We sell toys online under our own brand, and parents keep asking for a robot that does something by itself. I want a bump-and-go toy robot for ages three and up: it drives across a hard indoor floor, finds another way when it hits something, plays a tune and flashes. White with clear blue parts. The child should be able to swing the arms right up over the head, twist the forearms at least 80 degrees each way, turn the head at least 40 degrees each way, and have it all stay put. We expect to sell 200,000 a year.

With arms down it has to fit 215 wide, 120 deep and 280 mm high, and weigh under 550 g with cells. It runs on three AA cells (IEC R6, up to 14.5 x 50.5 mm, 4.5 V), draws about 1.5 W when driving, and should last four hours. I'd like 0.2 m/s or better. It mustn't fall over on a 10 degree ramp, whatever the arms are doing.

Most of our returns are things snapped off in the parcel or on day one, and toys that "don't work" because a cell is in backwards. So: it survives a 0.9 m fall onto a hard floor. Pulled by a hand, the head or a shoulder it takes 90 N for ten seconds, and head and forearms take a 0.34 N m twist. A reversed cell must do no harm. The cells come out only with a tool, and opening up mustn't leave a small loose part on the carpet. It has to pass EN 71 and ASTM F963. Our maker is a normal toy factory: die casting, blow and injection moulding, sewing, spraying, pad printing, press work and hand assembly, with suppliers nearby for electronics, springs, rubber, turned and headed parts, magnets and packaging.

---

**What the brief really loads**

Three cases size this toy. The first is a child pulling a hand sideways with 90 N. If the fist ends about 113 mm below the shoulder, that is 90 × 0.113 = 10 N m at the shoulder. The second is the bump: the drive must change heading by itself. The third is tipping, because a tall robot on a short base carries its arms high. At the 550 g limit the weight is 5.4 N.

I make the robot 254 mm high, 194 wide over the forearms and about 104 deep over toes and heels. That leaves packing room on every side.

**Finding another way without sensing**

Two motors with a touch switch would steer well, but they add a gear train, a sensor, wiring and logic, each a possible return. A fixed drive axle is simpler, but pushes at the wall until the cells are flat.

I choose one motor and a turret that turns endlessly under the body. An upright shaft drives a crown gear on the turret's axle, and both wheels are fast on that axle. In free running the wheels' grip holds the heading. When the toy is blocked the wheels skid, lose their sideways grip, and the shaft carries the turret round until they find a free way.

A 130-size motor gives about 1 mN m at 9,000 rpm. The reduction is 24/8 × (30/10)² = 27 to the upright shaft, and × 15/10 = 40.5 to the axle. Speed on 20 mm wheels is 9,000/40.5 = 222 rpm, or 0.23 m/s.

At 60% efficiency the upright shaft gets 16 N mm rated and 3.5 × 27 × 0.6 = 57 at stall. With a friction of 0.6, skidding needs 0.6 × 5.4 N × 10 mm / 1.5 = 22 N mm if all the weight is on the drive wheels. A bump can therefore work the motor above its rating, but briefly and well short of stall.

The shaft has an 8 mm bearing in the gear case, whose lower half is a stub that hangs under it, and the turret runs on the outside of that stub. A knock on the wheels then goes into the case, not into the shaft. The turret's collar carries the front of the toy.

**Keeping a tall toy upright**

Behind the chest the cells would be easy to wire. But 69 g raised from 47 to about 178 mm lifts the centre of mass by 69 × 131/550 = 16 mm. They go low in the back of the skirt instead.

Two idlers stand 48 mm behind the drive axle, about 85 mm apart. At the front the turret's wheels are close together, and the guard ring round them reaches only 34 mm ahead of the body's joint plane. So a thin skid under each toe, 46 mm ahead and 80 mm apart, hangs 2 mm clear of the floor and catches the toy.

**Joints that hold a pose and survive a pull**

A snap-in peg must bend to go in, and the same springiness lets it out. I part torso, head and arms on one vertical plane that contains every posing axis. Flanged pegs are laid in and trapped as the halves close.

The shoulder peg is 21.8 mm outside with a 2.6 mm wall, a section modulus of 675 mm³: 10,200/675 = 15 MPa. Its bearings span 22 mm over their outer faces, about 20 between their middles, so each sees about 500 N. The elbow peg is 17.8 mm with a 3.2 mm wall: 90 × 75/460 = 15 MPa. Spars and ribs carry these loads through the biceps, whose wall is 3.2 mm where most shells have 1.6.

Detents would hold only certain poses. A rubber O-ring on each peg, squeezed by ribs of the closed shell, holds any pose. An arm of about 55 g, with its mass taken, to be safe, as 60 mm out, needs 0.055 × 9.81 × 0.06 = 0.03 N m; the squeeze is set for about 0.09. No wire enters the arms, so the shoulders turn without a stop. Lugs stop the forearms at 90 degrees and the head at 45, which protects the eye leads.

**Cells, door and the backwards cell**

Plastic lips at the ends of the bay stand 0.7 mm over the contacts' pips, or 0.3 mm where a plate lies forward in its groove, with a 10 mm window. A cell's plus button reaches through; its flat end cannot, so a reversed cell leaves the circuit open.

The door hooks in with three toes and closes with one M3 screw in a brass insert. The screw has a waist with a nylon washer on it. Its thread leaves the insert after 3.5 mm and it can rise 4.6, so it comes free yet stays in the door.

**Sound, light and leads**

A voice chip on a 40 × 39 mm board drives a 28 mm speaker behind holes in the back. It flashes a blue lamp behind the chest dome and two red eyes. A grooved lens spreads the chest lamp, which stands close behind it.

A 0.9 A resettable fuse between two of the cells guards every lead, and the motor has its own on the board. Six leads rise through the waist. Four keyed plugs, no two alike, connect cells, drive, speaker and eyes.

**Materials and making**

At 200,000 a year moulding is the clear choice for the shells: a 30 s cycle is about 1,700 hours a year per tool. White ABS is tough and takes tapping screws; the blue parts are a transparent grade of ABS, tinted. The shells carry draft, and round parts lying in the joint plane have slightly conical ends so that they leave the mould.

Gears and gear case are acetal. The turret is nylon, running greased on the acetal stub. Wheels are PP, the driven ones with TPE tyres. Shafts are headed steel wire, with knurls where hubs are pressed on. Contacts are stamped brass, nickel plated. The main bought parts are the motor, switch, speaker, lamps, plugs, O-rings and 34 tapping screws, 30 of them the same 2.6 × 10.

**Putting it together and opening it**

Gear case, turret, gears and motor build up on the base plate. The contacts go into the skirt's back, the skirt closes, and the base is screwed on from below. Arms and head are closed as units. They are laid with the skirt and board into the torso's front, the plugs go in, and six screws close the back. The base comes off again with four screws, since its leads have a loop.

**Check against the brief**

- Size: met, 194 × 104 × 254 mm within 215 × 120 × 280.
- Mass: my budget was 390 g. The parts come out heavier, at an estimated 495 g with alkaline cells. Under 550; to be weighed.
- Speed: 0.23 m/s by calculation; to be tested on the floor, as is the turning away at a bump.
- Tune and flashing: speaker and three lamps are provided, but the board's chip and circuit are not drawn yet; to be tested.
- Power and four hours: in free running, well below the motor's rating, an estimated 0.3 A × 4.5 V = 1.35 W, and 1.2 Ah over four hours. To be tested.
- Poses: met. Shoulders turn all round, forearms 90 degrees each way for the 80 asked, head 45 for 40. Holding force to be tested.
- 10 degree ramp: to be tested. Tilted forward, it should stand to about 20 degrees. Tilted back with the arms held behind it, the margin is thin: I estimate the centre of mass 13 mm behind the joint plane and 105 high, with the idlers 37 behind, and 24/105 gives only 13 degrees; if the real toy falls short of 10, the idlers must move back. With the arms forward it rocks onto its skids at about 6 degrees, and they then drag.
- 90 N pull: to be tested. The arm's pegs have margin: 15 MPa against a yield near 42, with a 1.2 mm fillet at the root. Biceps 21 mm thick at the creases, with a 2.2 mm wall, would bear an estimated 40 MPa at the surface there, against a yield near 42, and 5% is too little on an estimate when a torn arm has sharp edges. So they are 23 mm thick over the same hollow. Even reckoned as solid, that makes them (23/21)³ = 1.31 times as strong in bending, and leaves about 30 MPa. That should do for ten seconds, not for a lasting load. The head isn't shown: pulled sideways at its top, it loads the neck peg (13.8 mm outside, 1.6 mm wall) with up to 90 × 52/168 = 28 MPa before the notch at its root. That root and the 1.2 mm bulkhead round the peg have to be worked out, and thickened if they fall short. A shoulder cap pulled upward has 90/10.8 = 8 MPa in its tongue, beside the hole.
- 0.34 N m twist: about 27 N on a stop lug; to be tested.
- 0.9 m fall, EN 71 and ASTM F963: to be tested.
- Three cells of 14.5 × 50.5 mm: met, in a bay of 57.2 × 47 mm: 2 × 16 + 14.5 = 46.5 across, and 57.2 − 2 × 0.4 − 0.8 − 50.5 = 5.1 left for the spring.
- Reversed cell: the lips should keep the circuit open, but with as little as 0.3 mm to spare; to be tested with cells of several makes.
- Tool-only access, no loose part: met by the shapes above; the washer's hold on the screw is to be tested.
- Volume: met in moulding, as 200,000 a year takes 1,700 of a tool's 8,760 hours, or twice that for paired parts. Hand assembly hours have still to be worked out.

Two more weak spots. The turret swings reliably only while its stub and collar stay greased. If it sticks when run dry, the stub needs a grease pocket, which isn't in the model yet. And on half-used cells a stalled motor may not trip its fuse, which is sure to act only from 0.6 A; it then warms with an estimated 1.5 W at most. With the fuse alone, a child who holds the wheels could keep that up until the cells are flat. So the board also cuts the motor once it has drawn over 0.35 A for ten seconds on end, until the toy is switched off and on. A stall below that current leaves only 1.5 × (0.35/0.6)² = 0.5 W. Free running takes about 0.2 A. A bump takes 0.45 A, but on fresh cells the turret then turns over four times a second, so it has some forty turns to find a free way. That ordinary bumps end well within the ten seconds is to be tested.

The cut-off, like the motor's fuse, belongs to the board's circuit, which has to be drawn before release.

design.py (build123d, millimetres) builds the pieces and their assembly, and ends with product, the parts list, where each made piece names the folder of its shop programs. Its other words: bodies: what moves as one, the first standing still; joins: how the copies of a body hold; joints: a tree, each at 0 in the pose drawn; flexible: thin and springy; stops: copies that meet at the end of a range; couples: gears, screws, belts and cables; rolls: how it runs on the floor; cables: drawn only; order: each copy with the way it comes from, and how far; show: about six seconds of the product at work; along: threaded on before the wire is fixed; in_place: wound, tied or threaded where it sits; yearly: how many are made in a year; spec: the ratings, loads, sizes and flows of such a product; turn: leaves its place by turning; drives: what moves each axis; tools: tool points with their payload. Part 1 of 3:

FILE: design.py
"""Bump-and-go toy robot with music and light. It faces -y, and its left arm is at +x."""

import math
from functools import cache
from itertools import accumulate

from build123d import *


# ---------------------------------------------------------------- shells
FRONT, BACK = -1, 1  # the halves part at y = 0
LEFT, RIGHT = 1, -1
WALL = 1.6
LEAN = math.tan(math.radians(1.5))  # draft of the sculpted sides
DRAFT = math.tan(math.radians(1))  # draft of flat faces
RIB_DRAFT = math.tan(math.radians(0.6))  # draft of ribs, bosses and bores
CONE = math.tan(math.radians(3))  # end faces of round parts that lie in the parting
PLAY = 0.1  # a peg's radius is this much under its eye's
CORD, STRETCH = 2, 0.5  # an O-ring on each peg holds the pose; its bore is STRETCH under the eye's
SHOULDER_SQUEEZE, SWIVEL_SQUEEZE = 0.3, 0.25  # four ribs press on each ring: about 0.09 N m at a shoulder, 0.05 at an elbow, 0.04 at the neck
RING_RIB = 0.3  # of the eye's diameter: how far these ribs stand off the axis

SCREW = (2.6, 10)
SMALL_SCREW, BOARD_SCREW = (2.2, 6.5), (2.2, 8)
PILOT = 0.8  # of the thread's diameter
BOSS_D, WELL_D, WELL_OUTER_D, SCREW_HOLE_D = 5, 5.4, 8, 2.8
SPIGOT = 1  # each boss enters its well's socket this far, and locates the halves
SMALL_BOSS_D, SMALL_HOLE_D = 4.4, 2.4

# ---------------------------------------------------------------- head
# Rows of sculpted bodies: height, half width (or inner and outer x), depth in front
NECK_Z = 202
SKULL = [(202.3, 17.8, 18.8, 17), (206, 19.9, 20.6, 19.5), (213, 21.5, 22.4, 22), (224, 22, 23.3, 23.5), (234, 21.3, 22.3, 23), (242, 18.6, 18.8, 20),
         (248, 13, 12.8, 14), (251, 7, 7, 7.5), (252, 2.5, 2.5, 2.5)]
HEAD_BAND = [(210, 19, 6, 6), (218, 22.7, 6.5, 6.5), (226, 23.6, 6.5, 6.5), (234, 23.3, 6.5, 6.5), (244, 19.8, 6.5, 6.5), (250, 14, 6.5, 6.5), (253, 8, 6, 6), (254, 3.5, 5, 5)]
FACE = [(205, 17, 18, 18), (215, 19, 19.6, 19.6), (228, 20, 20, 20), (241, 19, 17.5, 17.5)]
FACE_LAND = 10  # flat seats for the visor, ahead of the parting
VISOR = [(5.3, 214.5, 1), (7.6, 211, 0.6), (17.4, 211, 4), (19.6, 221, 10), (19.6, 233.6, 2.5), (11, 236.3, 20)]  # x, z, corner radius
VISOR_WALL, VISOR_GAP, VISOR_FLARE = 1.3, 0.15, 0.5
VISOR_TAB_X, VISOR_TAB_Z, VISOR_CATCH = VISOR[3][0] - VISOR_GAP, 226.6, 2.3
TAB_WIDTH, TAB_THICK, BARB, BARB_LENGTH, CATCH_GAP = 8, 1.2, 0.7, 2, 0.25  # snap tabs of visor and dome
BROW = [(14.6, 236.2, 0), (13, 244, 3), (7.5, 247.2, 2)]
JAW = [(17.5, 209, 4), (20.6, 219, 0)]  # the rim under the visor
CHIN = [(6.4, 204, 1), (6.6, 210.4, 1), (4.5, 213.6, 0.8)]
CHIN_GRILLE = (5, 8, 209)  # width, height, z
EAR_Z, EAR_TIP_X, EAR_D, EAR_ROOT_D = 226.3, 29.2, 7.8, 6.4
EYE_X, EYE_Z, EYE_SEAT, EYE_LAMP_D = 9.5, 228, 13.5, 3
EYE_SOCKET = (4.2, 6.4, 0.6)  # width, height, depth
HELMET_SCREWS = [(0, 243), (0, 213)]
NECK_D, NECK_FLANGE_D, NECK_EYE, NECK_WIRE_D = 14, 18, 5.5, 6
NECK_RING_Z = NECK_Z - 3
RIB = 1.2
FLANGE = 1.8  # thickness of the pegs' flanges
NECK_SWING, NECK_LUG_R, NECK_LUG_BEVEL = 45, 14.5, 2
LUG, LUG_FALL = (6, 1.6), 0.5

# ---------------------------------------------------------------- torso
WAIST_Z = 120
CHEST = [(138, 39.6, 26.5, 24), (149, 45.4, 29, 27), (160, 51, 30.5, 28.5), (176, 55, 31, 29), (190, 53, 29, 28), (197.5, 48.5, 26, 25.5), (202, 40, 22, 22), (206, 31, 14, 17)]
CHEST_SIDE_X = 47.6
WAIST = [(WAIST_Z + 0.1, 33.8, 24, 21), (132, 33.8, 24.5, 21.5), (142, 34.2, 25, 22), (156, 34, 24, 22)]
COLLAR = [(195, 31, 21, 22), (202, 31, 19, 21), (206, 29.4, 15.5, 19), (210.4, 26.6, 10, 16)]
SADDLE = [(20.6, NECK_Z, 2), (24.6, 214, 0)]
ARCH = [(29, 131.8, 0), (11.5, 146.3, 2)]
CHEST_PLATE = [(17, 160, 0), (26.5, 149.8, 2.5), (31.4, 151.5, 2), (29.8, 173, 0), (28, 196.4, 1)]
ABDOMEN = [(15, 126, 0), (23.5, 140, 0), (23.5, 148, 0)]
BELLY_PLATE = [(16, 127.2, 0.6), (9, 138.6, 1.5)]
BELLY_POCKET = [(12.4, 129, 0.6), (7.2, 137.2, 1)]
BUCKLE = (33, 6.4, 124.8)  # length, height, z
BELT = [(19, 121, 0.5), (40, 121, 0), (40, 130.8, 0), (26, 130.8, 1), (20.5, 127.5, 1)]
RING_Z, RING_D, RING_FOOT_D, RING_Y = 174.6, 43.6, 56, 36.5
DOME_D, DOME_STEP_D, DOME_BULGE_D, DOME_RISE, DOME_SEAT = 38.4, 30.6, 27, 7.5, 34
DOME_TAB_X, DOME_CATCH = 17, 26.5
GATE_FLAT = 0.4  # at the top of the rims of dome and lens, it keeps the gates' stumps off the ring
LENS_D, LENS_HOLE_D, LENS_THICK, LENS_GRID = 27, 24, 1.6, 2.2
LENS_FLANGE = 1
LENS_SEAT = DOME_SEAT - LENS_FLANGE
TORSO_SCREWS = [(x * s, z) for x, z in ((38, 194), (38, 162), (26.5, 131)) for s in (LEFT, RIGHT)]  # one over and one under each shoulder's peg
WAIST_NECK, WAIST_FLANGE = (18, 11), (21, 14)  # half width and depth of the skirt's neck and flange
WAIST_FLOOR, WAIST_RIB_X, WAIST_WIRE_D = 3, 8, 12  # the hole passes the plugs
WAIST_TOP, WAIST_GRIP, WAIST_NIP = 140, (126.5, 138.5), 0.05  # the neck's top; between these heights four ribs of the torso are drawn this far into it
SPEAKER_D, SPEAKER_Z, SPEAKER_Y, SPEAKER_HOLE_D, SPEAKER_HOLE_PITCH = 28, 172, 24.5, 1.8, 4.4
FORK, FORK_Y = (20, 180), 16  # x and z, and the tips, of two prongs that hold the speaker's leads
BOARD, BOARD_Y, BOARD_SCREW_PITCH = (40, 39, 1.6), -22, 33

# ---------------------------------------------------------------- arms
SHOULDER_Z, SHOULDER_X = 178, 50.6
SOCKET_D, SOCKET_RIBS = 37.6, (-16.5, 0, 16.5)
SOCKET_WALL, BULKHEAD = 2.8, 2
# A pull of 90 N across the fist bends the shoulder's peg with 10 N m (15 MPa), and puts 500 N on its bearings; at the elbow 6.5 N m (14 MPa) and 260 N.
# The biceps bear about 19 MPa, and their two creases 30 on the surface, which ABS takes for the ten seconds of the test
SHOULDER_D, SHOULDER_FLANGE_D, SHOULDER_WALL, SHOULDER_EYE = 22, 27, 2.6, 22  # eye, flange, the peg's wall at its root, and the length over both bearings
ELBOW_D, ELBOW_FLANGE_D, ELBOW_WALL, ELBOW_EYE = 18, 22, 3.2, 28
PEG_FILLET = 1.2
DRUM_COLLAR_D = 37.2
DRUM = [(52.9, 20.4), (53.5, 21.5), (55.2, 21.9), (60, 21.3), (65, 19.5), (69, 16.8), (72, 12.5)]  # x, radius
SHOULDER_BALL = [(63, 13), (68, 15.4), (72, 16.2), (76, 15), (79.5, 11.5), (81.6, 7), (82.3, 3)]
ARM_X, ELBOW_Z = 77, 139.5
BICEPS = [(150, 65, 89, 12, 12), (157, 65.4, 88.3, 11.5, 11.5), (163, 66, 86.5, 11, 11), (171, 65, 82.6, 10.5, 10.5), (178, 64, 79, 9, 9)]
BICEPS_WALL = 3.2
SPARS = [[(68, ELBOW_Z, 0), (70.2, ELBOW_Z, 0), (70.6, 159, 0), (69.4, 188, 0), (67.8, 188, 0), (67, 159, 0)],  # they carry the elbow peg's walls through the biceps' waists
         [(83.6, ELBOW_Z, 0), (85.8, ELBOW_Z, 0), (85.8, 186, 0), (78.6, 186, 0), (78.4, 169, 0), (83, 156, 0)]]
SHOULDER_RING_X, ELBOW_RING_Z = 45, -9
ELBOW = [(139.9, 12.3), (143, 14), (148, 14.6), (153, 13.5), (156, 11.6), (157.6, 8.5)]  # z, radius
ELBOW_PAD = (8, 144.8, 15.5)  # diameter, z, reach from the arm's axis
CAP_X, CAP_Z = 65, 204
CAP = [(17.1, 0), (15.3, 5), (11.3, 9.3)]  # radius, height
CAP_DISC_D = 20
CAP_LUG = [(57.4, 190, 0), (69, 190, 0), (72.2, 195.5, 1), (72.2, CAP_Z, 0.4), (57.4, CAP_Z, 0.4)]
CAP_GUSSET, CAP_GUSSET_DEPTH = [(64, 191, 0), (68.6, 191, 0), (76.6, CAP_Z - 0.2, 0.4), (64, CAP_Z - 0.2, 0)], 7
CAP_LUG_DEPTH, CAP_PIN = 11.5, (CAP_X, 199.2)
TONGUE = (10.6, 2)  # width and thickness
UPPER_ARM_SCREWS = [CAP_PIN, (ARM_X, 149)]
# The forearms and hands are measured from the elbow's swivel
FOREARM = {
    LEFT: [(-43, 14.4, 14, 14), (-41, 16.2, 15.4, 15.4), (-35, 18, 16.8, 16.8), (-28, 18.8, 17.3, 17.3), (-18, 18.4, 17.3, 17.3), (-9, 16.8, 16.2, 16.2),
           (-3, 14.8, 14.7, 14.7), (-0.3, 12.6, 12.6, 12.6)],
    RIGHT: [(-43, 14.8, 14.4, 14.4), (-41, 16.6, 15.5, 15.5), (-35, 18.6, 16.8, 16.8), (-28, 19.4, 17.3, 17.3), (-18, 18.8, 17.3, 17.3), (-10, 17, 16.2, 16.2),
            (-6, 14.8, 14.4, 14.4), (-4.3, 12.8, 12.8, 12.8)],
}
WRIST_Z, CUFF_D = -43, 23
FOREARM_PAD = (12, -16.3, 19.9)  # diameter, z, reach
FOREARM_BOSS = (12.6, -12.5)  # diameter, z
BLADE = [(1.2, -48, 0.6), (1.8, -41, 0), (1, -38, 0), (1, -27.5, 0), (2.2, -25, 0), (2.8, -13.5, 0.6)]
BLADE_Y = (13.3, 19)
FOREARM_SCREWS = [(13.3 * s, -18) for s in (LEFT, RIGHT)]  # beside the elbow's peg, between its bearings
FOREARM_SWING, FOREARM_LUG_R = 90, 14
WRIST_D, WRIST_FLANGE_D, WRIST_EYE, WRIST_FLAT = 20, 23.4, 1.7, 10.6
# The fist lies with its palm to the front, and its thumb at +x
PALM = [(-71, 9, 6.4, 6.6), (-64, 11.8, 8, 9.4), (-58, 11.6, 8.2, 9.5), (-52, 10.2, 8.3, 8.8), (-45.5, 9.7, 8.5, 8.6), (-39.8, 8.8, 8.2, 8.2)]
FIST_PIN = (1.2, 10.1, WRIST_Z - 1.5)  # diameter, x, z
FIST_CUFF_D, WRIST_RIBS = 24.4, (-48.6, -51.4)
FINGER = [(-75, 1.6, 4.5, 4), (-73.5, 2.8, 7.4, 7.2), (-70, 3.3, 9, 9.4), (-65, 3.3, 9.6, 10.3), (-61, 2.8, 7, 9.8), (-58, 1.6, 3, 7)]
FINGER_PITCH = 5.4
THUMB = [(-69, 7, 13, 5, 2), (-66.5, 4, 14.4, 10, 3), (-62, 3, 14.6, 10.6, 3.6), (-57, 3, 13.2, 8, 3.6), (-52.5, 3, 9.5, 3.5, 2.5)]
MUZZLE = [(12.8, -43.3), (12.7, -47), (12.2, -51), (11.4, -51.6), (8.6, -61), (7.2, -63)]  # radius, z
BARRELS = (6, 4.7, 3.6, 2.4)  # count, pitch radius, diameter, length

# ---------------------------------------------------------------- skirt
SOLE_Z = 9
PELVIS = [(94.5, 10, 17, 15), (98.5, 20, 21, 18), (105, 27.5, 22.8, 19.8), (112, 29.6, 23.4, 20.4), (WAIST_Z, 30, 23.6, 20.5)]
HIP = [(33.2, 100, 0), (33.2, WAIST_Z - 0.5, 0.6)]
HIP_DEPTH = 13
THIGH = [(65.8, 20.5, 44, 22, 20), (67.5, 18, 46.8, 25.2, 23), (71, 17, 47.8, 26.6, 24.5), (80, 17.2, 47.5, 26.8, 24.5), (93, 18.6, 46.3, 25.8, 23.5),
         (106, 20.5, 44.7, 22.3, 20), (113, 22.5, 43, 16, 15), (117, 26, 40, 10.5, 10), (119, 30, 35.5, 5, 5)]
SHIN = [(4, 14, 60.4, 33.5, 33), (20, 14, 57.6, 32, 32), (37, 15, 54.7, 30, 31), (56, 16, 51.3, 28, 29), (61, 16.5, 50.2, 27, 27.5), (63.3, 18, 48.4, 25, 25),
        (65, 20, 45.6, 22.5, 21.5), (68, 21, 44.5, 21, 19), (74, 21, 44, 20, 18)]
FOOT = [(3, 16.6, 57.4, 51, 0), (15, 16.8, 57.2, 51, 0), (22, 17.6, 56, 49.6, 0), (29, 20.4, 52.6, 45.4, 0), (34, 25.4, 47, 39.6, 0), (36.6, 31, 41, 33, 0)]
FOOT_X, SOLE_RIM_Z, INSTEP_Y = 36, 15.3, 33.4
SHIN_TIP = [(30, 30, 42, 35, 0), (37, 30.6, 41.4, 34.4, 0), (40, 32.6, 39.4, 32.6, 0), (43, 34.6, 37.4, 30, 0)]
TOE_ARC = (28, 14, 23)  # the toe's profile: depth and height of its centre, radius
TOE_STRIPE = [(2.5, 1.3, 18, 36), (3.1, 1.8, 7, 20.2), (3.1, 1.6, 34, 41)]  # half width, height, from and to which z
TOE_DIMPLES, DIMPLE_Z = (-11, -6.5, 7.5, 12), 24.5  # places across the foot
PANEL = [(0, 2.5), (20.4, 2.5), (20, 66), (17.8, 95), (10.5, 112), (0, 112)]  # depth, z
PANEL_HALF = 29
APRON = [(0, 1), (36, 1), (36, 14.5), (30.6, 22), (28.6, 56), (16.6, 70), (0, 70)]
APRON_HALF = 25.6
BARS, BAR = (88, 75.3, 62, 45.5, 32.3), (27, 6.8)  # heights; length and width
CODPIECE = [(0, 93.4), (16, 93.4), (27.4, 99.3), (27.4, 109.3), (21.5, 115), (0, 115)]  # depth, z
CODPIECE_HALF, CODPIECE_POCKET = 11.2, (17.6, 6.4, 104.5)
KNEE_Z, KNEE = 66.7, [(9.2, 50.4), (6.6, 53), (4, 54.4)]  # steps: radius, x
ANKLE_Z, ANKLE = 25.5, [(11.4, 59.8), (8.2, 61.6), (4.6, 62.8)]
HEEL = [(2.5, 31, 59.4, 0, 51), (16, 31.5, 57.6, 0, 51), (24, 32.5, 56.2, 0, 49), (31, 36, 54, 0, 43), (35, 41, 50, 0, 34)]  # covers the idlers
PACK, PACK_Y = [(42, 2.2, 0), (42, 27, 4), (37, 36, 8), (37, 86, 6)], 45  # the battery box
SKIRT_SCREWS = [(x * s, z) for x, z in ((38, 101), (46, 56)) for s in (LEFT, RIGHT)]

# ---------------------------------------------------------------- battery bay, all
CELL_D, CELL_LENGTH = 14.3, 50.3  # AA cell, IEC R6: the bay takes 14.5 x 50.5
CELL_Y, CELL_PITCH, BAY_Z = 32.6, 16, 47
BAY, BAY_FLOOR_Y = (57.2, 47), 25.4  # length and height at the floor
DOOR, DOOR_Z = (62, 64), 50.5
DOOR_TOES, DOOR_TOE, DOOR_TOE_GAP = (-19, 0, 19), (9, 5, 1.6), 0.25  # x; width, reach behind the skirt's wall, thickness
DOOR_RIBS, DOOR_RIB_Y = (-20, -10, 0, 10, 20), CELL_Y + 7.5  # x, and their edges over the cells
DOOR_SCREW, DOOR_SCREW_Z, DOOR_HEAD = (3, 10), 76.7, (5.6, 2.4)  # a captive screw with an ISO 7045 head, sunk in a cup of the door, into a brass insert
DOOR_SHANK = (2.2, 6.5)  # its waist: the screw rises 4.6 in the door, and is out of the insert after 3.5
DOOR_CUP_D, DOOR_CUP_DEPTH, DOOR_CUP_FLOOR = 8.6, 2.5, 1.4
RETAINER, INSERT = (6, 2.15, 0.5), (4, 4)  # diameter, bore, thickness; diameter, length. The washer springs over the thread, and grips the waist
INSERT_Y = PACK_Y - DOOR_CUP_DEPTH - DOOR_SHANK[1]
INSERT_FLOOR_Y = INSERT_Y - INSERT[1] - 1.2
CONTACT_THICK, CONTACT_SIZE, CONTACT_SLOT = 0.4, 13, 0.8
CONTACT_LIP, CONTACT_WINDOW, CONTACT_LIP_Y = 1.1, 10, 34  # the grooves' lips stand over the pips, so that a cell which lies the wrong way round makes no contact
CONTACT_PIP = (1.9, 0.8)  # top and height: it meets a cell's plus, or centres a spring
CONTACT_TAG, CONTACT_BEND = 3, 0.3  # width, bend radius
CONTACT_TAGS = {1: (8, 45), 2: (5, -90)}  # flat length and bend, by cells: an end contact's tag stands off the plastic to be soldered, a bridge's lie flat
CONTACTS = [(LEFT, 1, 1), (RIGHT, -1, 1), (RIGHT, 0, 1), (RIGHT, 1, 1), (LEFT, -0.5, 2)]  # side, row, cells: plus, minus, the two that the fuse links, and the bridge
CONTACT_X = BAY[0] / 2 - CONTACT_THICK  # the plates' faces
PLUS_X = CONTACT_X - CONTACT_PIP[1]
SPRING_D, SPRING_WIRE, SPRING_FREE = 4.6, 0.5, 7.5
SPRING_FITTED = CONTACT_X + PLUS_X - CELL_LENGTH

BASE_Z = SOLE_Z + 0.2
BASE_TOP = BASE_Z + WALL
BASE = [(21.5, -34.1, 0), (24.3, -43.6, 10), (30.6, -49, 11), (43.4, -49, 11), (49.7, -43.6, 10), (52.8, -33, 40), (54.6, -19, 40), (57.6, 0, 50),
        (55.9, 15, 40), (54.9, 35, 40), (53.3, 44.4, 10), (50.6, 48.6, 3), (44, 48.6, 0), (44, PACK_Y - WALL - 0.3, 0)]  # 0.3 inside the skirt
BASE_SCREWS = {FRONT: (FOOT_X, -44.8), BACK: (49.4, 42)}
BASE_CUP_D, BASE_SEAT_Z = 7.4, BASE_Z + 2.4  # the heads are sunk in cups
BASE_BOSS_Z, BASE_BOSS_HEIGHT = BASE_SEAT_Z + WALL, 10.4
BASE_LEDGE_X = 52.6  # when the toy is leant on, the ends of the base's cross ribs bear under two ledges of the skirt
GUARD_D, GUARD_Z, TURRET_GAP = 46, 2, 1.2
SKID_X, SKID_WIDTH, SKID_EDGE = 40, 2, 0.5  # a fin under each toe runs clear of the floor, and catches the toy when a bump or a slope tilts it
SKID = [(-30, BASE_Z, 0), (-48.6, BASE_Z, 0), (-48.4, GUARD_Z, 2.5), (-42, GUARD_Z, 6)]  # y, z, corner radius
WHEEL_D, WHEEL_WIDTH, WHEEL_X = 20, 5, 9.4
AXLE_Z = WHEEL_D / 2
RIM_D, RIM_WIDTH, HUB_D, TYRE_WIDTH, TYRE_STRETCH = 16, 4.5, 4.6, 3.4, 0.9
REAR_AXLE_Y, REAR_AXLE_D, IDLER_X, IDLER_BORE, AXLE_RIB_X = 37, 3, 39.6, 3.2, 32
SHAFT_D, JOURNAL_D, ROD_POINT = 2, 3, 0.2  # pins and shaft ends; the shafts' middles, whose shoulders stop the hubs
AXLE_COLLAR = (4.2, 1.4)  # diameter and length; it stops the axle's crown
GEAR_PLAY, TURRET_PLAY = 0.15, 0.2  # on the diameter, in acetal and in nylon
PRESS, MOTOR_PRESS = 0.08, 0.04  # all on knurls; the thin motor pinion is pressed lightly, lest it split
RUNNING_D, PRESSED_D = SHAFT_D + GEAR_PLAY, SHAFT_D - PRESS
SWITCH_X, SWITCH_Y, SWITCH_Z = -33, 10, BASE_TOP + 4.8
SWITCH_SCREW_PITCH, SWITCH_TRAVEL, SWITCH_PIN_PITCH, SWITCH_PIN_TOP = 15, 3, 3, 9  # slide switch SS-12F15

TURRET_Y = -11
TURRET_D, TURRET_TOP_D, TURRET_TOP, TURRET_BOTTOM = GUARD_D - 2 * WALL - 2 * TURRET_GAP, 33.6, 22.3, GUARD_Z
TURRET_COLLAR_D, TURRET_FLOOR, TURRET_SCREW_Y = 12, 1.2, 11.5
STUB_D, STUB_Z = 6.4, 19.4  # hangs from the gear case: the upright shaft runs in it, and the turret on it, both in silicone grease
MOTOR_MODULE, MODULE = 0.5, 0.7  # the spur stages have a contact ratio of 1.42, and 1.22 with all their play taken up
PRESSURE_ANGLE, BACKLASH, CROWN_BACKLASH = math.radians(20), 0.12, 0.26
MOTOR_TEETH, CROWN_TEETH, PINION_TEETH, WHEEL_TEETH, AXLE_TEETH = 8, 24, 10, 30, 15
SHIFT = 0.3  # of the pinions; the wheels have as much less
ADDENDUM, SHORT_ADDENDUM = 0.95, 0.85  # of the pinions that drive spur wheels, and crowns
RATIO = CROWN_TEETH / MOTOR_TEETH * (WHEEL_TEETH / PINION_TEETH) ** 2  # 27 to 1 at the upright shaft, and 40.5 to 1 at the wheels
CENTRES = MODULE * (PINION_TEETH + WHEEL_TEETH) / 2
GEAR_ANGLE = 135  # from +x: where the compound gear lies, seen from the upright shaft
GEAR_X, GEAR_Y = CENTRES * math.cos(math.radians(GEAR_ANGLE)), TURRET_Y + CENTRES * math.sin(math.radians(GEAR_ANGLE))
CROWN_Y = 2 * GEAR_Y - TURRET_Y
GEAR_PINS = [(GEAR_X, GEAR_Y), (0, CROWN_Y)]
CASE_Z, CASE_BACK, CASE_FOOT_X = 23.4, 21, 24.6
CASE = [(-11, -24.4, 8), (11, -24.4, 8), (30, -15.4, 4), (40, -2.9, 3), (40, CASE_BACK, 2), (-23.4, CASE_BACK, 5), (-23.4, -4.6, 2), (-30, -5.6, 4), (-30, -15.4, 4)]
CASE_SCREWS, CASE_FEET, CASE_PROP = [(16.5, -8), (-14, 13.5)], [(hand * CASE_FOOT_X, TURRET_Y) for hand in (LEFT, RIGHT)], (30, 16)
OUTPUT_Z, GEAR_Z, CROWN_Z = 27.6, 27.3, 30.3  # undersides of the three gears
PINION_WIDTH, GEAR_WIDTH, CROWN_DISC, CROWN_HUB = 3.3, 2, 1.2, 1.2
GATE_ROOM = 0.6  # over a hub that carries the stump of its gate
DIMPLE_D, DIMPLE_DEPTH, PINION_GATE_R, CROWN_GATE_R = 1.2, 0.5, 2.05, 2.55  # the turret's two gears have their gates sunk below their end faces
IDLER_DIMPLE_D, IDLER_GATE_R = 2.4, 4  # and so have the idlers
CROWN_ROOT_Z = CROWN_Z + PINION_WIDTH - 0.5 + CROWN_DISC
SHAFT_Z, SHAFT_LENGTH, PIN_Z, PIN_LENGTH, PRESSED_WIDTH = 13, 25, 24.6, 14.5, 4.2
MOTOR_X, MOTOR_Z = 13, CROWN_ROOT_Z + MOTOR_MODULE * (MOTOR_TEETH / 2 + SHIFT + 1.25)
MOTOR = (20, 15, 25)  # size 130: width, across the flats, length; bosses of 6 and 10, shaft of 2
MOTOR_TAG_X, MOTOR_TAG_Y, MOTOR_TAG_TOP = 23.5, 3.5, 11.5
GEAR_TOP, BEARING_LENGTH = GEAR_Z + PINION_WIDTH + GEAR_WIDTH, 3
COVER_BEARINGS = [(0, TURRET_Y, GEAR_TOP + GATE_ROOM), (GEAR_X, GEAR_Y, GEAR_TOP + 0.3), (0, CROWN_Y, CROWN_ROOT_Z + CROWN_HUB + GATE_ROOM)]  # the mouths of the posts that hang from the cover
COVER_TOP = MOTOR_Z + MOTOR[1] / 2 + 0.2 + WALL
AXLE_CROWN_X = MODULE * (PINION_TEETH / 2 + SHIFT + 1.25)
BEARING_X = WHEEL_X - 0.1 - WALL  # inner faces of the ribs that carry the drive axle

# ---------------------------------------------------------------- board, all
LAMP_PITCH, LAMP_HOLE_D = 2.54, 0.9
WIRE_D = 0.9
PH, ZH = (2, 6, 5, 6.6), (1.5, 4.5, 3.7, 5.5)  # JST sockets: pitch; length with one way, width, height
SOCKETS = {"Cell": (PH, 2, -8, 10.4), "Drive": (PH, 4, 6.5, 10.4), "Speaker": (ZH, 2, -9.5, -11.3), "Eye": (ZH, 4, 7.5, -11.3)}  # series, ways, x and y on the board; no two are alike
SOCKET_SIDE, SOCKET_FLOOR, PLUG_GRIP, PLUG_KEY = 0.6, 1.6, 1.6, 1  # walls; how far a plug stands out, and the width of its key
PLUG_NIP = 0.02


# ================================================================ shapes that the pieces share
def blend(rows, count):
    """Rows at even steps, on curves that pass through the given ones and never overshoot them."""
    steps = [math.hypot(b[0] - a[0], max(abs(v - u) for u, v in zip(a[1:], b[1:]))) for a, b in zip(rows, rows[1:])]
    rates = [[(v - u) / h for u, v in zip(a, b)] for a, b, h in zip(rows, rows[1:], steps)]
    slopes = [rates[0], *([2 * p * q / (p + q) if p * q > 0 else 0 for p, q in zip(a, b)] for a, b in zip(rates, rates[1:])), rates[-1]]
    starts, out = [0, *accumulate(steps)], []
    for i in range(count):
        s = i * starts[-1] / (count - 1)
        k = min(sum(s >= start for start in starts), len(steps)) - 1
        t, h = (s - starts[k]) / steps[k], steps[k]
        out.append(tuple((1 + 2 * t) * (1 - t) ** 2 * a + t * (1 - t) ** 2 * h * p + t * t * (3 - 2 * t) * b + t * t * (t - 1) * h * q
                         for a, b, p, q in zip(rows[k], rows[k + 1], slopes[k], slopes[k + 1])))
    return out


def stations(rows, inset, count):
    """Even rows of a body whose faces lie by inset under (or, if negative, over) those of the given rows."""
    fine = blend(rows, 240)
    if inset:
        low, high = rows[0][0] + max(inset, inset / 2), rows[-1][0] - max(inset, inset / 2)
        levels = [low, *(r[0] for r in fine[::3] if low + 0.05 < r[0] < high - 0.05), high]
        near = [[(r, math.copysign(math.sqrt(inset**2 - (r[0] - z) ** 2), inset)) for r in fine if abs(r[0] - z) < abs(inset)] for z in levels]
        fine = [(z, *((min if inset > 0 else max)(r[k] - off for r, off in around) for k in range(1, len(rows[0])))) for z, around in zip(levels, near)]
    return blend([r for r in fine if r[-1] > 1 and (len(r) == 2 or r[1] + r[2] > 1.5)], count)


def half(solid, side, inset=0):
    """What lies on one side of the parting; a room runs a little past it."""
    return solid.split(Plane.XZ.offset(side * 0.3 * (inset > 0)), Keep.TOP if side == FRONT else Keep.BOTTOM)


def arch(foot, width, out, lean, full):
    """Half a section, from side to side. full: 2 is an ellipse, 5 nearly square."""
    points = [foot + (width, 0, 0), foot + out, foot - (width, 0, 0)]
    ways = [out - (lean, 0, 0), Vector(lean - width, 0, 0), -out - (lean, 0, 0)]
    return Edge.make_spline(points, [way * (8 * 2 ** (-1 / full) - 4) for way in ways], parameters=[0, 1, 2], scale=False)


def both_edges(rows):
    return [r if len(r) == 5 else (r[0], -r[1], *r[1:]) for r in rows]


def lump(rows, side, inset=0, full=2.3, count=14):
    """Half of a sculpted body, lofted upward, with draft on its sides and on both ends."""
    levels = stations([(z, -x0, x1, front if side == FRONT else back) for z, x0, x1, front, back in both_edges(rows)], inset, count)
    past, wires = 0.6, []
    for k, (z, left, right, depth) in enumerate(levels):
        a, b = levels[max(k - 1, 0)], levels[min(k + 1, count - 1)]
        steep = min(math.hypot(1, max(abs(b[1] - a[1]), abs(b[2] - a[2])) / (b[0] - a[0])), 4)
        tilt = DRAFT * (1 - 2 * (z - levels[0][0]) / (levels[-1][0] - levels[0][0]))
        width, out = (right + left) / 2, Vector(0, side, tilt)
        edge = arch(Vector(right - width, 0, z) - out * past, width, out * (depth + past), min(LEAN * steep * depth, 0.3 * width), full)
        wires.append(Wire([edge, Edge.make_line(edge @ 1, edge @ 0)]))
    return half(Solid.make_loft(wires), side, inset)


def turned(points, plane=Plane.XY):
    """A body of revolution about the plane's normal, from (radius, height) points."""
    section = Face(Wire.make_polygon([(r, 0, h) for r, h in points]))
    return Solid.revolve(section, 360, Axis.Z).moved(plane.location)


def along_x(z, side, hand=LEFT):
    return Plane((0, 0, z), x_dir=(0, -side, 0), z_dir=(hand, 0, 0))


def along_y(x, z, side=BACK):
    return Plane((x, 0, z), x_dir=(1, 0, 0), z_dir=(0, side, 0))


def along_z(x, side):
    return Plane((x, 0, 0), x_dir=(0, -side, 0), z_dir=(0, 0, 1))


def barrel(rows, plane, side, inset=0):
    """Half of a round body whose axis lies in the parting, from (place, radius) rows."""
    curve = [Vector(r, 0, s) for s, r in stations(rows, inset, 12)]
    ends = [curve[-1], Vector(0, 0, curve[-1].Z + CONE * curve[-1].X), Vector(0, 0, curve[0].Z - CONE * curve[0].X), curve[0]]
    section = Face(Wire([Edge.make_spline(curve), *(Edge.make_line(a, b) for a, b in zip(ends, ends[1:]))]))
    return half(Solid.revolve(section, 360, Axis.Z).moved(plane.location), side, inset)


def drum(radius, start, end, plane, side, inset=0, bevel=0):
    """Half of a cylinder whose axis lies in the parting; start and end are the tips of its slightly conical faces."""
    r, a, b = radius - inset, start + inset, end - inset
    rim = [(r, b - CONE * r - bevel), (r - bevel, b - CONE * (r - bevel))] if bevel else [(r, b - CONE * r)]
    return half(turned([(0, a), (r, a + CONE * r), *rim, (0, b)], plane), side, inset)


def both_sides(points, x=0):
    """A closed outline from its half at +x, given from the bottom up."""
    return [(x + u, v, r) for u, v, r in points] + [(x - u, v, r) for u, v, r in points[::-1]]


def oblong(width, height, x=0, z=0, corner=0):
    return both_sides([(width / 2, z - height / 2, corner), (width / 2, z + height / 2, corner)], x)


def outline(points, inset=0, level=0):
    """A wire through anticlockwise (u, v, corner radius) points, moved inward by inset."""
    corners = [Vector(u, v, level) for u, v, _ in points]
    ways = [(b - a).normalized() for a, b in zip(corners, corners[1:] + corners[:1])]
    bends = []
    for k, corner in enumerate(corners):
        a, b = ways[k - 1], ways[k]
        turn, inward = math.atan2(a.cross(b).Z, a.dot(b)), Vector(0, 0, 1).cross(a + b).normalized()
        corner += inward * (inset / math.cos(turn / 2))
        radius = points[k][2] and max(points[k][2] - math.copysign(1, turn) * inset, 0.3)
        reach = radius * abs(math.tan(turn / 2))
        bends.append((corner - a * reach, corner + inward * math.copysign(radius / math.cos(turn / 2) - radius, turn), corner + b * reach))
    edges = []
    for bend, following, (_, _, radius) in zip(bends, bends[1:] + bends[:1], points):
        if radius:
            edges.append(Edge.make_three_point_arc(*bend))
        edges.append(Edge.make_line(bend[2], following[0]))
    return Wire(edges)


def drafted(points, start, end, slope=DRAFT, inset=0, plane=Plane.XY):
    """An outline drawn from start to end along the plane's normal, narrowing by slope."""
    wires = [outline(points, inset, start), outline(points, inset + slope * abs(end - start), end)]
    return Solid.make_loft(wires, ruled=True).moved(plane.location)


def prism(points, side, start, end, slope=DRAFT, inset=0):
    """An (x, z) outline drawn away from the parting, from start to end."""
    return drafted(points, -side * start, -side * end, slope, inset, Plane.XZ)


def slab(points, side, depth, inset=0, edge=0):
    """Half of a flat-faced body that stands on the parting, with rounded edges."""
    solid = prism(points, side, -0.3 * (inset > 0), depth - inset, DRAFT, inset)
    if edge > inset:
        solid = solid.fillet(edge - inset, solid.faces().sort_by(Axis.Y)[0 if side == FRONT else -1].edges())
    return solid


def ledge(profile, half_width, inset=0, edge=1.5):
    """Half of a body on the front, from its (depth, z) profile, with drafted sides and rounded edges."""
    points = [(d or -2 - inset, z, 2.5 * (1 < k < len(profile) - 2)) for k, (d, z) in enumerate(profile)]
    wire = outline(points, inset).moved(Plane((-half_width - 5, 0, 0), x_dir=(0, -1, 0), z_dir=(-1, 0, 0)).location)
    top = max(z for _, z in profile)
    solid = Solid.extrude(Face(wire), (2 * half_width + 10, 0, 0)) & prism(oblong(2 * half_width, top + 20, z=top / 2), FRONT, -0.3 * (inset > 0), 60, LEAN, inset)
    if edge > inset:
        sides = solid.faces().sort_by(Axis.X)
        rims = [e for f in (sides[0], sides[-1]) for e in f.edges() if e.center().Y < -1 and e.center().Z > profile[0][1] + inset + 0.1]
        solid = solid.fillet(edge - inset, rims)
    return solid


def relief(points, side, raised, start, at=None, slope=DRAFT):
    """A plate on a sculpted face, cut from the raised body; its outline holds at the depth at, and its edges slope."""
    return prism(points, side, start, min(raised.bounding_box().size.Y + 0.5, (at or 99) + 7), slope, slope * (start - (at or start))) & raised


def pair(shape):
    return [shape, shape.mirror(Plane.YZ)]


def boss(plane, screw=SCREW, outer=BOSS_D, length=40):
    """A cored screw boss that stands from the plane toward its normal."""
    pilot = PILOT * screw[0] / 2
    return turned([(pilot + 0.3, 0), (outer / 2, 0), (outer / 2 + RIB_DRAFT * length, length), (pilot - RIB_DRAFT * length, length), (pilot, 0.4)], plane)


def well_tube(plane):
    return turned([(0, -1), (WELL_OUTER_D / 2, -1), (WELL_OUTER_D / 2 + 50 * RIB_DRAFT, 49), (0, 49)], plane)


def screw_well(plane):
    """From the parting outward: socket for the boss, screw hole, well for the head."""
    socket, hole, well, seat = BOSS_D / 2 + 0.1, SCREW_HOLE_D / 2, WELL_D / 2, SPIGOT + WALL
    return turned([(0, -1), (socket + 0.3, -1), (socket + 0.3, 0), (socket, 0.3), (socket, SPIGOT), (hole, SPIGOT), (hole, seat), (well, seat),
                   (well + 50 * RIB_DRAFT, seat + 50), (0, seat + 50)], plane)


def screw_stock(places, side):
    """What the screws take from a shell's room: bosses in front, the wells' tubes behind."""
    return [boss(along_y(x, z, FRONT).offset(-SPIGOT)) if side == FRONT else well_tube(along_y(x, z)) for x, z in places]


def close_screws(places, side):
    """Finishes the screw joints of the shell that is being built."""
    if side == FRONT:
        add([stock.split(Plane.XZ, Keep.BOTTOM) for stock in screw_stock(places, FRONT)])
    else:
        add([screw_well(along_y(x, z)) for x, z in places], mode=Mode.SUBTRACT)


def upright(x, y, z, way=1):
    return Plane((x, y, z), x_dir=(1, 0, 0), z_dir=(0, 0, way))


def bore(diameter, start, end, plane):
    return Solid.make_cylinder(diameter / 2, end - start, plane.offset(start))


def eye(diameter, start, end, plane):
    """A peg's bore with a lead-in at both mouths."""
    r = diameter / 2
    return turned([(0, start - 0.3), (r + 0.6, start - 0.3), (r, start + 0.3), (r, end - 0.3), (r + 0.6, end + 0.3), (r + 0.6, end + 1), (0, end + 1)], plane)


def block(x0, x1, y0, y1, z0, z1):
    return Solid.make_box(abs(x1 - x0), abs(y1 - y0), abs(z1 - z0), Plane((min(x0, x1), min(y0, y1), min(z0, z1))))


def stop_lug(x, face, start, reach, bevel=0):
    """A lug that points forward from a peg's flange. Its top falls away from the bulkhead, and its bevels meet the stops face to face."""
    (width, thick), z = LUG, face - FLANGE / 2 - 0.2
    sections = [outline(oblong(width, thick, x, z), 0, start), outline(oblong(width - 0.15, thick - LUG_FALL - 0.1, x, z - LUG_FALL / 2), 0, reach)]
    lug = Solid.make_loft(sections, ruled=True).moved(Plane.XZ.location)
    return lug.chamfer(bevel, None, lug.faces().sort_by(Axis.Y)[0].edges().filter_by(Axis.Z)) if bevel else lug


# ================================================================ outer bodies; with an inset, the rooms inside them
@cache
def skull(side, inset=0):
    return lump(SKULL, side, inset, 2.3, 18)


def face_recess(inset=0):
    """The room behind the visor."""
    with BuildPart() as recess:
        flared = [(x + 20 * VISOR_FLARE * (x == VISOR[3][0]) + 2 * (x == VISOR[2][0]), z, corner) for x, z, corner in VISOR]  # the cheeks are bevelled
        add(Solid.make_loft([outline(both_sides(VISOR), -inset, FACE_LAND - inset), outline(both_sides(flared), -inset - 20 * DRAFT, FACE_LAND + 20)], ruled=True).moved(Plane.XZ.location))
        add(lump(FACE, FRONT, inset, 2, 8), mode=Mode.SUBTRACT)
    return recess.part


@cache
def helmet_body(side, inset=0):
    flange_z = NECK_Z - NECK_EYE
    with BuildPart() as body:
        add(skull(side, inset))
        add(lump(HEAD_BAND, side, inset, 4, 18))
        add(drum(NECK_D / 2 - PLAY, flange_z - FLANGE - 0.4, NECK_Z + 4, along_z(0, side), side, inset))
        root, rim, tip = EAR_ROOT_D / 2 - inset, EAR_D / 2 - inset, EAR_TIP_X - inset
        ear = [(0, 17), (7.6 - inset, 17), (7.6 - inset, 21 - inset / 4), (6.4 - inset, 23.8 - 0.7 * inset), (root, 25.6 - inset), (rim, tip - 0.6), (rim - 0.4, tip - 0.2), (0, tip)]
        add(pair(half(turned(ear, along_x(EAR_Z, side)), side, inset)))  # flared studs on domed roots
        if side == FRONT:
            add(face_recess(inset), mode=Mode.SUBTRACT)
    return body.part


@cache
def torso_body(side, inset=0):
    with BuildPart() as body:
        add(lump(CHEST, side, inset, 2.6, 18))
        add(prism(oblong(2 * CHEST_SIDE_X, 100, z=170), side, -1, 40, DRAFT, inset), mode=Mode.INTERSECT)
        if side == FRONT:
            add(prism(both_sides(ARCH), side, -1, 40, -DRAFT, -inset), mode=Mode.SUBTRACT)
        add([lump(WAIST, side, inset, 2.6, 6), lump(COLLAR, side, inset, 2.2, 8)])
        add([drum(SOCKET_D / 2, 36, SHOULDER_X + 0.3, along_x(SHOULDER_Z, side, hand), side, inset, 0.5) for hand in (LEFT, RIGHT)])
        if side == FRONT:
            foot, top = RING_FOOT_D / 2 - 1.2 * inset, RING_D / 2 + 0.6 - 1.2 * inset
            seat = LENS_SEAT - inset
            add(turned([(0, 12), (foot + 0.3, 12), (foot, 23.5), (top, seat), (0, seat)], along_y(0, RING_Z, FRONT)))
        add(prism(both_sides(SADDLE), side, -1, 40, -DRAFT, -inset), mode=Mode.SUBTRACT)
    return body.part


def arm_peg(eye_d, flange_d, wall, face, root, plane, side, inset=0):
    """Half of a hollow peg that stands along the plane's normal, from its flange behind the eye's inner face to its rounded root."""
    r, rim = eye_d / 2 - PLAY, flange_d / 2
    if inset:
        end, near, far = face - FLANGE - 0.4 + inset, r - wall + WALL - inset, r - inset  # the wall tapers from the root to the flange
        return half(turned([(0, end), (far, end + CONE * far), (near, root - 3), (near, root + 6 - inset - CONE * near), (0, root + 6 - inset)], plane), side, inset)
    top = face - 0.1 - CONE * (rim - r)
    arc = [Vector(r + PEG_FILLET * (1 - math.cos(a)), 0, root + PEG_FILLET * (math.sin(a) - 0.9)) for a in map(math.radians, (0, 40, 80))]
    corners = [arc[2], (arc[2].X, 0, root + 3), (0, 0, root + 3), (0, 0, top - FLANGE - CONE * rim), (rim, 0, top - FLANGE), (rim, 0, top), (r, 0, face - 0.1), arc[0]]
    section = Face(Wire([Edge.make_three_point_arc(*arc), *(Edge.make_line(a, b) for a, b in zip(corners, corners[1:]))]))
    return half(Solid.revolve(section, 360, Axis.Z).moved(plane.location), side)


@cache
def upper_arm_body(side, inset=0):
    """The left one."""
    shoulder, elbow = along_x(SHOULDER_Z, side), along_z(ARM_X, side)
    with BuildPart() as body:
        add(barrel(DRUM, shoulder, side, inset))
        add(barrel(SHOULDER_BALL, shoulder, side, inset))
        add(lump(BICEPS, side, inset * BICEPS_WALL / WALL, 2, 8))
        add(barrel(ELBOW, elbow, side, inset))
        add([slab(CAP_LUG, side, CAP_LUG_DEPTH, inset), slab(CAP_GUSSET, side, CAP_GUSSET_DEPTH, inset)])
        if not inset:
            add(drum(DRUM_COLLAR_D / 2, SHOULDER_X, DRUM[2][0], shoulder, side))
        add(arm_peg(SHOULDER_D, SHOULDER_FLANGE_D, SHOULDER_WALL, SHOULDER_X - SHOULDER_EYE, SHOULDER_X + 0.6, shoulder, side, inset))
        add(arm_peg(ELBOW_D, ELBOW_FLANGE_D, ELBOW_WALL, ELBOW_Z - ELBOW_EYE, ELBOW_Z + 0.25, elbow, side, inset))
    return body.part


@cache
def forearm_body(hand, side, inset=0):
    with BuildPart() as body:
        add(lump(FOREARM[hand], side, inset, 2.25, 16))
        if hand == RIGHT:
            add(drum(CUFF_D / 2, -12, 0, along_z(0, side), side, inset, 0.6))
    return body.part


def leg(side, inset):
    """The left leg, with its foot or heel."""
    with BuildPart() as body:
        add(lump(SHIN, side, inset, 2.5, 26))
        add(lump(THIGH, side, inset, 2.3, 22))
        add(lump(FOOT if side == FRONT else HEEL, side, inset, 3.3 if side == FRONT else 4.5))
        for z, steps in ((KNEE_Z, KNEE), (ANKLE_Z, ANKLE)):
            add(drum(steps[0][0], steps[0][1] - 14, steps[0][1], along_x(z, side), side, inset, 0.6))
    return body.part


@cache
def skirt_body(side, inset=0):
    with BuildPart() as body:
        add(ledge(PANEL, PANEL_HALF, inset, 0) if side == FRONT else ledge(PANEL, PANEL_HALF, inset, 0).mirror(Plane.XZ))
        add(slab(both_sides(HIP), side, HIP_DEPTH, inset))
        add(ledge(APRON, APRON_HALF, inset, 2) if side == FRONT else slab(both_sides(PACK), side, PACK_Y, inset, 2))
        add(lump(PELVIS, side, inset, 2.5, 10))
        add(lump([(z, WAIST_NECK[0], WAIST_NECK[1], WAIST_NECK[1]) for z in (WAIST_Z - 8, WAIST_TOP)], side, inset, 4, 3))
        add(pair(leg(side, inset)))
        if side == FRONT:
            add(ledge(CODPIECE, CODPIECE_HALF, inset, 0.8))
        else:
            add(battery_bay(inset), mode=Mode.SUBTRACT)
    return body.part

def battery_bay(inset=0):
    """The bay, the door's rebate, the pocket for its screw's cup, and under that the well that centres the screw's washer."""
    with BuildPart() as bay:
        add(prism(oblong(*BAY, z=BAY_Z, corner=0.4), BACK, BAY_FLOOR_Y - inset, PACK_Y + 2, -RIB_DRAFT, -inset))
        add(prism(oblong(*DOOR, z=DOOR_Z, corner=2), BACK, PACK_Y - WALL - inset, PACK_Y + 3, -DRAFT, -inset))
        cup, well, seat = DOOR_CUP_D / 2 + 0.3 + inset, RETAINER[0] / 2 + 0.15 + inset, PACK_Y - DOOR_CUP_DEPTH - DOOR_CUP_FLOOR - inset
        add(turned([(0, INSERT_Y - inset), (well, INSERT_Y - inset), (well + 0.1, seat), (cup, seat), (cup + 0.1, PACK_Y), (0, PACK_Y)], along_y(0, DOOR_SCREW_Z)))
    return bay.part


# ================================================================ head
def bulkhead(side, x=None, z=None, width=44, thick=WALL):
    """A wall behind an eye, upright at x or level at z: the peg's second bearing, and the seat of its flange."""
    points = oblong(width, thick, z=z + thick / 2) if x is None else oblong(thick, width, x + thick / 2, z)
    return prism(points, side, -1, 34, -RIB_DRAFT)


def ring_ribs(side, eye_d, start, end, ring, squeeze, z=None):
    """Two ribs beside a peg, from start to end, with a notch that centres and squeezes its O-ring. The peg is upright, or level at z."""
    span, middle, clear, seat = end - start, (start + end) / 2, eye_d / 2 + 1, eye_d / 2 - PLAY + CORD - squeeze
    ribs = [oblong(RIB, span, way * RING_RIB * eye_d, middle) if z is None else oblong(span, RIB, middle, z + way * RING_RIB * eye_d) for way in (-1, 1)]
    axis = (along_z(0, side) if z is None else along_x(z, side)).offset(ring)
    notch = [(seat, 0.9), (clear, 1.6), (clear, span), (0, span)]
    return [prism(rib, side, -1, 34, -RIB_DRAFT) - turned([(r, -h) for r, h in notch[::-1]] + notch, axis) for rib in ribs]


def tab_envelope(x, z, root):
    return prism(oblong(6, TAB_WIDTH, x, z), FRONT, root + 0.5, root - 12, RIB_DRAFT)


def snap_tab(x, z, root, catch):
    """A springy tab with an outward barb; root and catch are depths ahead of the parting."""
    tip = x + RIB_DRAFT * (root - catch)
    with BuildPart() as tab:
        with BuildSketch(Plane.XY.offset(z)):
            with BuildLine():
                Polyline((x - TAB_THICK, -root), (x - TAB_THICK / 2, -root - 0.4), (x, -root), (tip, -catch), (x + BARB, -catch), (x + BARB, 0.3 - catch),
                         (x - 0.1, BARB_LENGTH - catch), (x - TAB_THICK + 0.2, BARB_LENGTH - catch), close=True)
            make_face()
        extrude(amount=TAB_WIDTH, both=True)
        add(tab_envelope(x, z, root), mode=Mode.INTERSECT)
    return tab.part


def tab_ledge(x, z, catch):
    return prism(oblong(2.6, TAB_WIDTH + 0.1, x + 1.2, z), FRONT, catch + CATCH_GAP, catch + 8, -RIB_DRAFT)


def tab_slot(x, z, root, catch):
    return prism(oblong(2.3, TAB_WIDTH + 0.4, x - 0.98, z), FRONT, catch - 1, root + 0.1, RIB_DRAFT)


def helmet_half(side):
    neck, flange_z = along_z(0, side), NECK_Z - NECK_EYE
    with BuildPart() as room:
        add(helmet_body(side, WALL))
        add(screw_stock(HELMET_SCREWS, side), mode=Mode.SUBTRACT)
        if side == FRONT:
            add(pair(tab_ledge(VISOR_TAB_X, VISOR_TAB_Z, VISOR_CATCH)), mode=Mode.SUBTRACT)
            add(pair(turned([(0, EYE_SEAT), (2.7, EYE_SEAT), (2.8, 20), (0, 20)], along_y(EYE_X, EYE_Z, FRONT))), mode=Mode.SUBTRACT)  # lamp holders
    with BuildPart() as shell:
        add(helmet_body(side))
        add(drum(NECK_FLANGE_D / 2, flange_z - FLANGE - 0.6, flange_z + 0.2, neck, side))
        if side == FRONT:
            add(relief(both_sides(BROW), side, skull(side, -1), 8, 17, 0.1))
            add(relief(both_sides(JAW), side, skull(side, -0.5), 5, 17, 0.03) - face_recess())
            add(relief(both_sides(CHIN), side, skull(side, -2.2), 17, 23, 0.2))
            add(relief(oblong(*CHIN_GRILLE[:2], z=CHIN_GRILLE[2], corner=1.2), side, skull(side, -3), 21, 24.5, 0.15))
            add([bore(1.8, 23.6 + 0.25 * up, 28, along_y(0, CHIN_GRILLE[2] + up, FRONT)) for up in (-2, 2)], mode=Mode.SUBTRACT)
            width, height, depth = EYE_SOCKET
            socket = prism(oblong(width, height, EYE_X, EYE_Z + 0.8, width / 2 - 0.1), side, EYE_SEAT + 1, 21, -DRAFT)
            add(pair(socket - lump(FACE, side, depth, 2, 8)), mode=Mode.SUBTRACT)
            add(stop_lug(0, flange_z, NECK_D / 2, NECK_LUG_R, NECK_LUG_BEVEL))
        add(room.part, mode=Mode.SUBTRACT)
        add(bore(NECK_WIRE_D, flange_z - 5, flange_z + 1, neck), mode=Mode.SUBTRACT)
        if side == FRONT:
            add(pair(tab_slot(VISOR_TAB_X, VISOR_TAB_Z, FACE_LAND, VISOR_CATCH)), mode=Mode.SUBTRACT)
            add(pair(bore(EYE_LAMP_D + 0.1, EYE_SEAT - 1, 22, along_y(EYE_X, EYE_Z, FRONT))), mode=Mode.SUBTRACT)
        close_screws(HELMET_SCREWS, side)
    return shell.part


def make_helmet_front():
    return helmet_half(FRONT)


def make_helmet_back():
    return helmet_half(BACK)


def visor_room(wall):
    return skull(FRONT, wall) & prism(both_sides(VISOR), FRONT, FACE_LAND - 1, 30, RIB_DRAFT, VISOR_GAP + wall + 0.1)


def make_visor():
    """Its rim stands on the face all round."""
    with BuildPart() as visor:
        add(skull(FRONT))
        add(prism(both_sides(VISOR), FRONT, FACE_LAND, 30, RIB_DRAFT, VISOR_GAP), mode=Mode.INTERSECT)
        add(visor_room(VISOR_WALL), mode=Mode.SUBTRACT)
        add(lump(FACE, FRONT, -0.1, 2, 8), mode=Mode.SUBTRACT)
        add(pair(snap_tab(VISOR_TAB_X, VISOR_TAB_Z, FACE_LAND, VISOR_CATCH)))
    return visor.part


# ================================================================ torso
def waist_neck(side, clearance, top=WAIST_Z + WAIST_FLOOR + 2):
    width, depth = (size + clearance for size in WAIST_NECK)
    return lump([(z, width, depth, depth) for z in (WAIST_Z - 2, top)], side, 0, 4, 3)


def speaker_holes():
    rings = [(0, 1), (SPEAKER_HOLE_PITCH, 6), (2 * SPEAKER_HOLE_PITCH, 12)]
    return [(r * math.cos(math.tau * k / n), SPEAKER_Z + r * math.sin(math.tau * k / n)) for r, n in rings for k in range(n)]


def torso_half(side):
    neck, ring = along_z(0, side), along_y(0, RING_Z, FRONT)
    inner_eye = SHOULDER_X - SHOULDER_EYE
    stop_x = (NECK_LUG_R - NECK_LUG_BEVEL) * math.sin(math.radians(NECK_SWING)) + LUG[0] / 2 * math.cos(math.radians(NECK_SWING)) + 0.1
    with BuildPart() as room:
        add(torso_body(side, WALL))
        add(screw_stock(TORSO_SCREWS, side), mode=Mode.SUBTRACT)
        add(prism(oblong(80, 2 * WAIST_FLOOR, z=WAIST[0][0]), side, -1, 30, -RIB_DRAFT), mode=Mode.SUBTRACT)  # the floor that the skirt's flange holds
        grip = prism(oblong(RIB, WAIST_GRIP[1] - WAIST_GRIP[0], WAIST_RIB_X, sum(WAIST_GRIP) / 2), side, WAIST_NECK[1] - 3, 30, -RIB_DRAFT)
        add(pair(grip - waist_neck(side, -WAIST_NIP, WAIST_TOP)), mode=Mode.SUBTRACT)  # the screws clamp the skirt's neck between these ribs
        add([*pair(bulkhead(side, SHOULDER_X - SOCKET_WALL, SHOULDER_Z)), *pair(bulkhead(side, inner_eye, SHOULDER_Z, 56, BULKHEAD))], mode=Mode.SUBTRACT)
        add(bulkhead(side, z=NECK_Z - NECK_EYE, width=2 * stop_x + RIB, thick=RIB), mode=Mode.SUBTRACT)
        add(ring_ribs(side, NECK_D, NECK_RING_Z - 2, NECK_RING_Z + 2, NECK_RING_Z, SWIVEL_SQUEEZE), mode=Mode.SUBTRACT)
        ribs = ring_ribs(side, SHOULDER_D, inner_eye + 1, SHOULDER_X - 2, SHOULDER_RING_X, SHOULDER_SQUEEZE, SHOULDER_Z)
        add([copy for rib in ribs for copy in pair(rib)], mode=Mode.SUBTRACT)
        add(pair(prism(oblong(WALL, 9, stop_x + WALL / 2, NECK_Z - 3), side, -1, 32, -RIB_DRAFT)), mode=Mode.SUBTRACT)  # these carry the neck's bulkhead, and stop its lug
        if side == FRONT:
            add(pair(tab_ledge(DOME_TAB_X, RING_Z, DOME_CATCH)), mode=Mode.SUBTRACT)
            add([boss(along_y(0, RING_Z + up * BOARD_SCREW_PITCH / 2, FRONT).offset(-BOARD_Y), SMALL_SCREW, SMALL_BOSS_D, 14) for up in (-1, 1)], mode=Mode.SUBTRACT)
        else:
            r, y = SPEAKER_D / 2 + 0.1, SPEAKER_Y
            add(turned([(r + 0.3, y - 2), (r + 1.3, y - 2), (r + 1.45, y + 8), (r - 1.35, y + 8), (r - 1.2, y), (r, y), (r, y - 1.6)],
                       along_y(0, SPEAKER_Z)), mode=Mode.SUBTRACT)  # the speaker's seat
            add([prism(oblong(RIB, 4, FORK[0] + way * (WIRE_D + RIB / 2), FORK[1]), side, FORK_Y, 30, -RIB_DRAFT) for way in (-1, 1)], mode=Mode.SUBTRACT)
    with BuildPart() as shell:
        add(torso_body(side))
        raised = lump(WAIST, side, -1.4, 2.6, 6)
        socket = drum(SOCKET_D / 2 + 0.6, 44, SHOULDER_X - 0.1, along_x(SHOULDER_Z, side), side)
        add(pair(drum(SOCKET_D / 2 + 0.7, SHOULDER_X - 3, SHOULDER_X, along_x(SHOULDER_Z, side), side)))  # the sockets' rims
        for z in SOCKET_RIBS:
            add(pair(relief(oblong(6, 1.5, SHOULDER_X - 4.5, SHOULDER_Z + z), side, socket, 4)))  # ribs round the sockets
        if side == FRONT:
            add(relief(both_sides(ABDOMEN), side, lump(WAIST, side, -0.6, 2.6, 6), 17, 24, 0.3))
            add(relief(both_sides(CHEST_PLATE), side, lump(CHEST, side, -1.3, 2.6, 18), 20, 27, 0.6))
            add(pair(relief(BELT, side, raised, 0)))
            add(relief(both_sides(BELLY_PLATE), side, lump(WAIST, side, -1.1, 2.6, 6), 21.5, 25, 0.45))
            add(prism(both_sides(BELLY_POCKET), side, 23, 28, -0.5, 1.2) - lump(WAIST, side, 0.3, 2.6, 6), mode=Mode.SUBTRACT)
            add(relief(oblong(*BUCKLE[:2], z=BUCKLE[2], corner=BUCKLE[1] / 2 - 0.1), side, lump(WAIST, side, -1.9, 2.6, 6), 21.5, 25, 0.25))
            with BuildSketch(Plane.XY.offset(RING_Z)):  # the bead round the dome
                with BuildLine():
                    inner, outer = DOME_D / 2 + 0.15, RING_D / 2
                    Polyline((inner + 0.05, 1 - RING_Y), (inner, 0.3 - LENS_SEAT), (outer + 0.2, 0.3 - LENS_SEAT), (outer, 1 - RING_Y))
                    ThreePointArc((outer, 1 - RING_Y), ((inner + outer) / 2, -RING_Y), (inner + 0.05, 1 - RING_Y))
                make_face()
            revolve(axis=Axis((0, 0, RING_Z), (0, 1, 0)))
        else:
            add(relief(oblong(2 * BELT[1][0], BELT[2][1] - BELT[1][1], z=(BELT[2][1] + BELT[1][1]) / 2), side, raised, 0))
        add(room.part, mode=Mode.SUBTRACT)
        add([*pair(eye(SHOULDER_D, inner_eye, SHOULDER_X - 0.3, along_x(SHOULDER_Z, side))), eye(NECK_D, NECK_Z - NECK_EYE, NECK_Z, neck), waist_neck(side, 0.15)], mode=Mode.SUBTRACT)
        if side == FRONT:
            add([bore(LENS_HOLE_D, LENS_SEAT - 3, LENS_SEAT + 1, ring), *pair(tab_slot(DOME_TAB_X, RING_Z, DOME_SEAT, DOME_CATCH))], mode=Mode.SUBTRACT)
        else:
            add([bore(SPEAKER_HOLE_D, SPEAKER_Y, 32, along_y(x, z)) for x, z in speaker_holes()], mode=Mode.SUBTRACT)
        close_screws(TORSO_SCREWS, side)
    return shell.part


def make_torso_front():
    return torso_half(FRONT)


def make_torso_back():
    return torso_half(BACK)
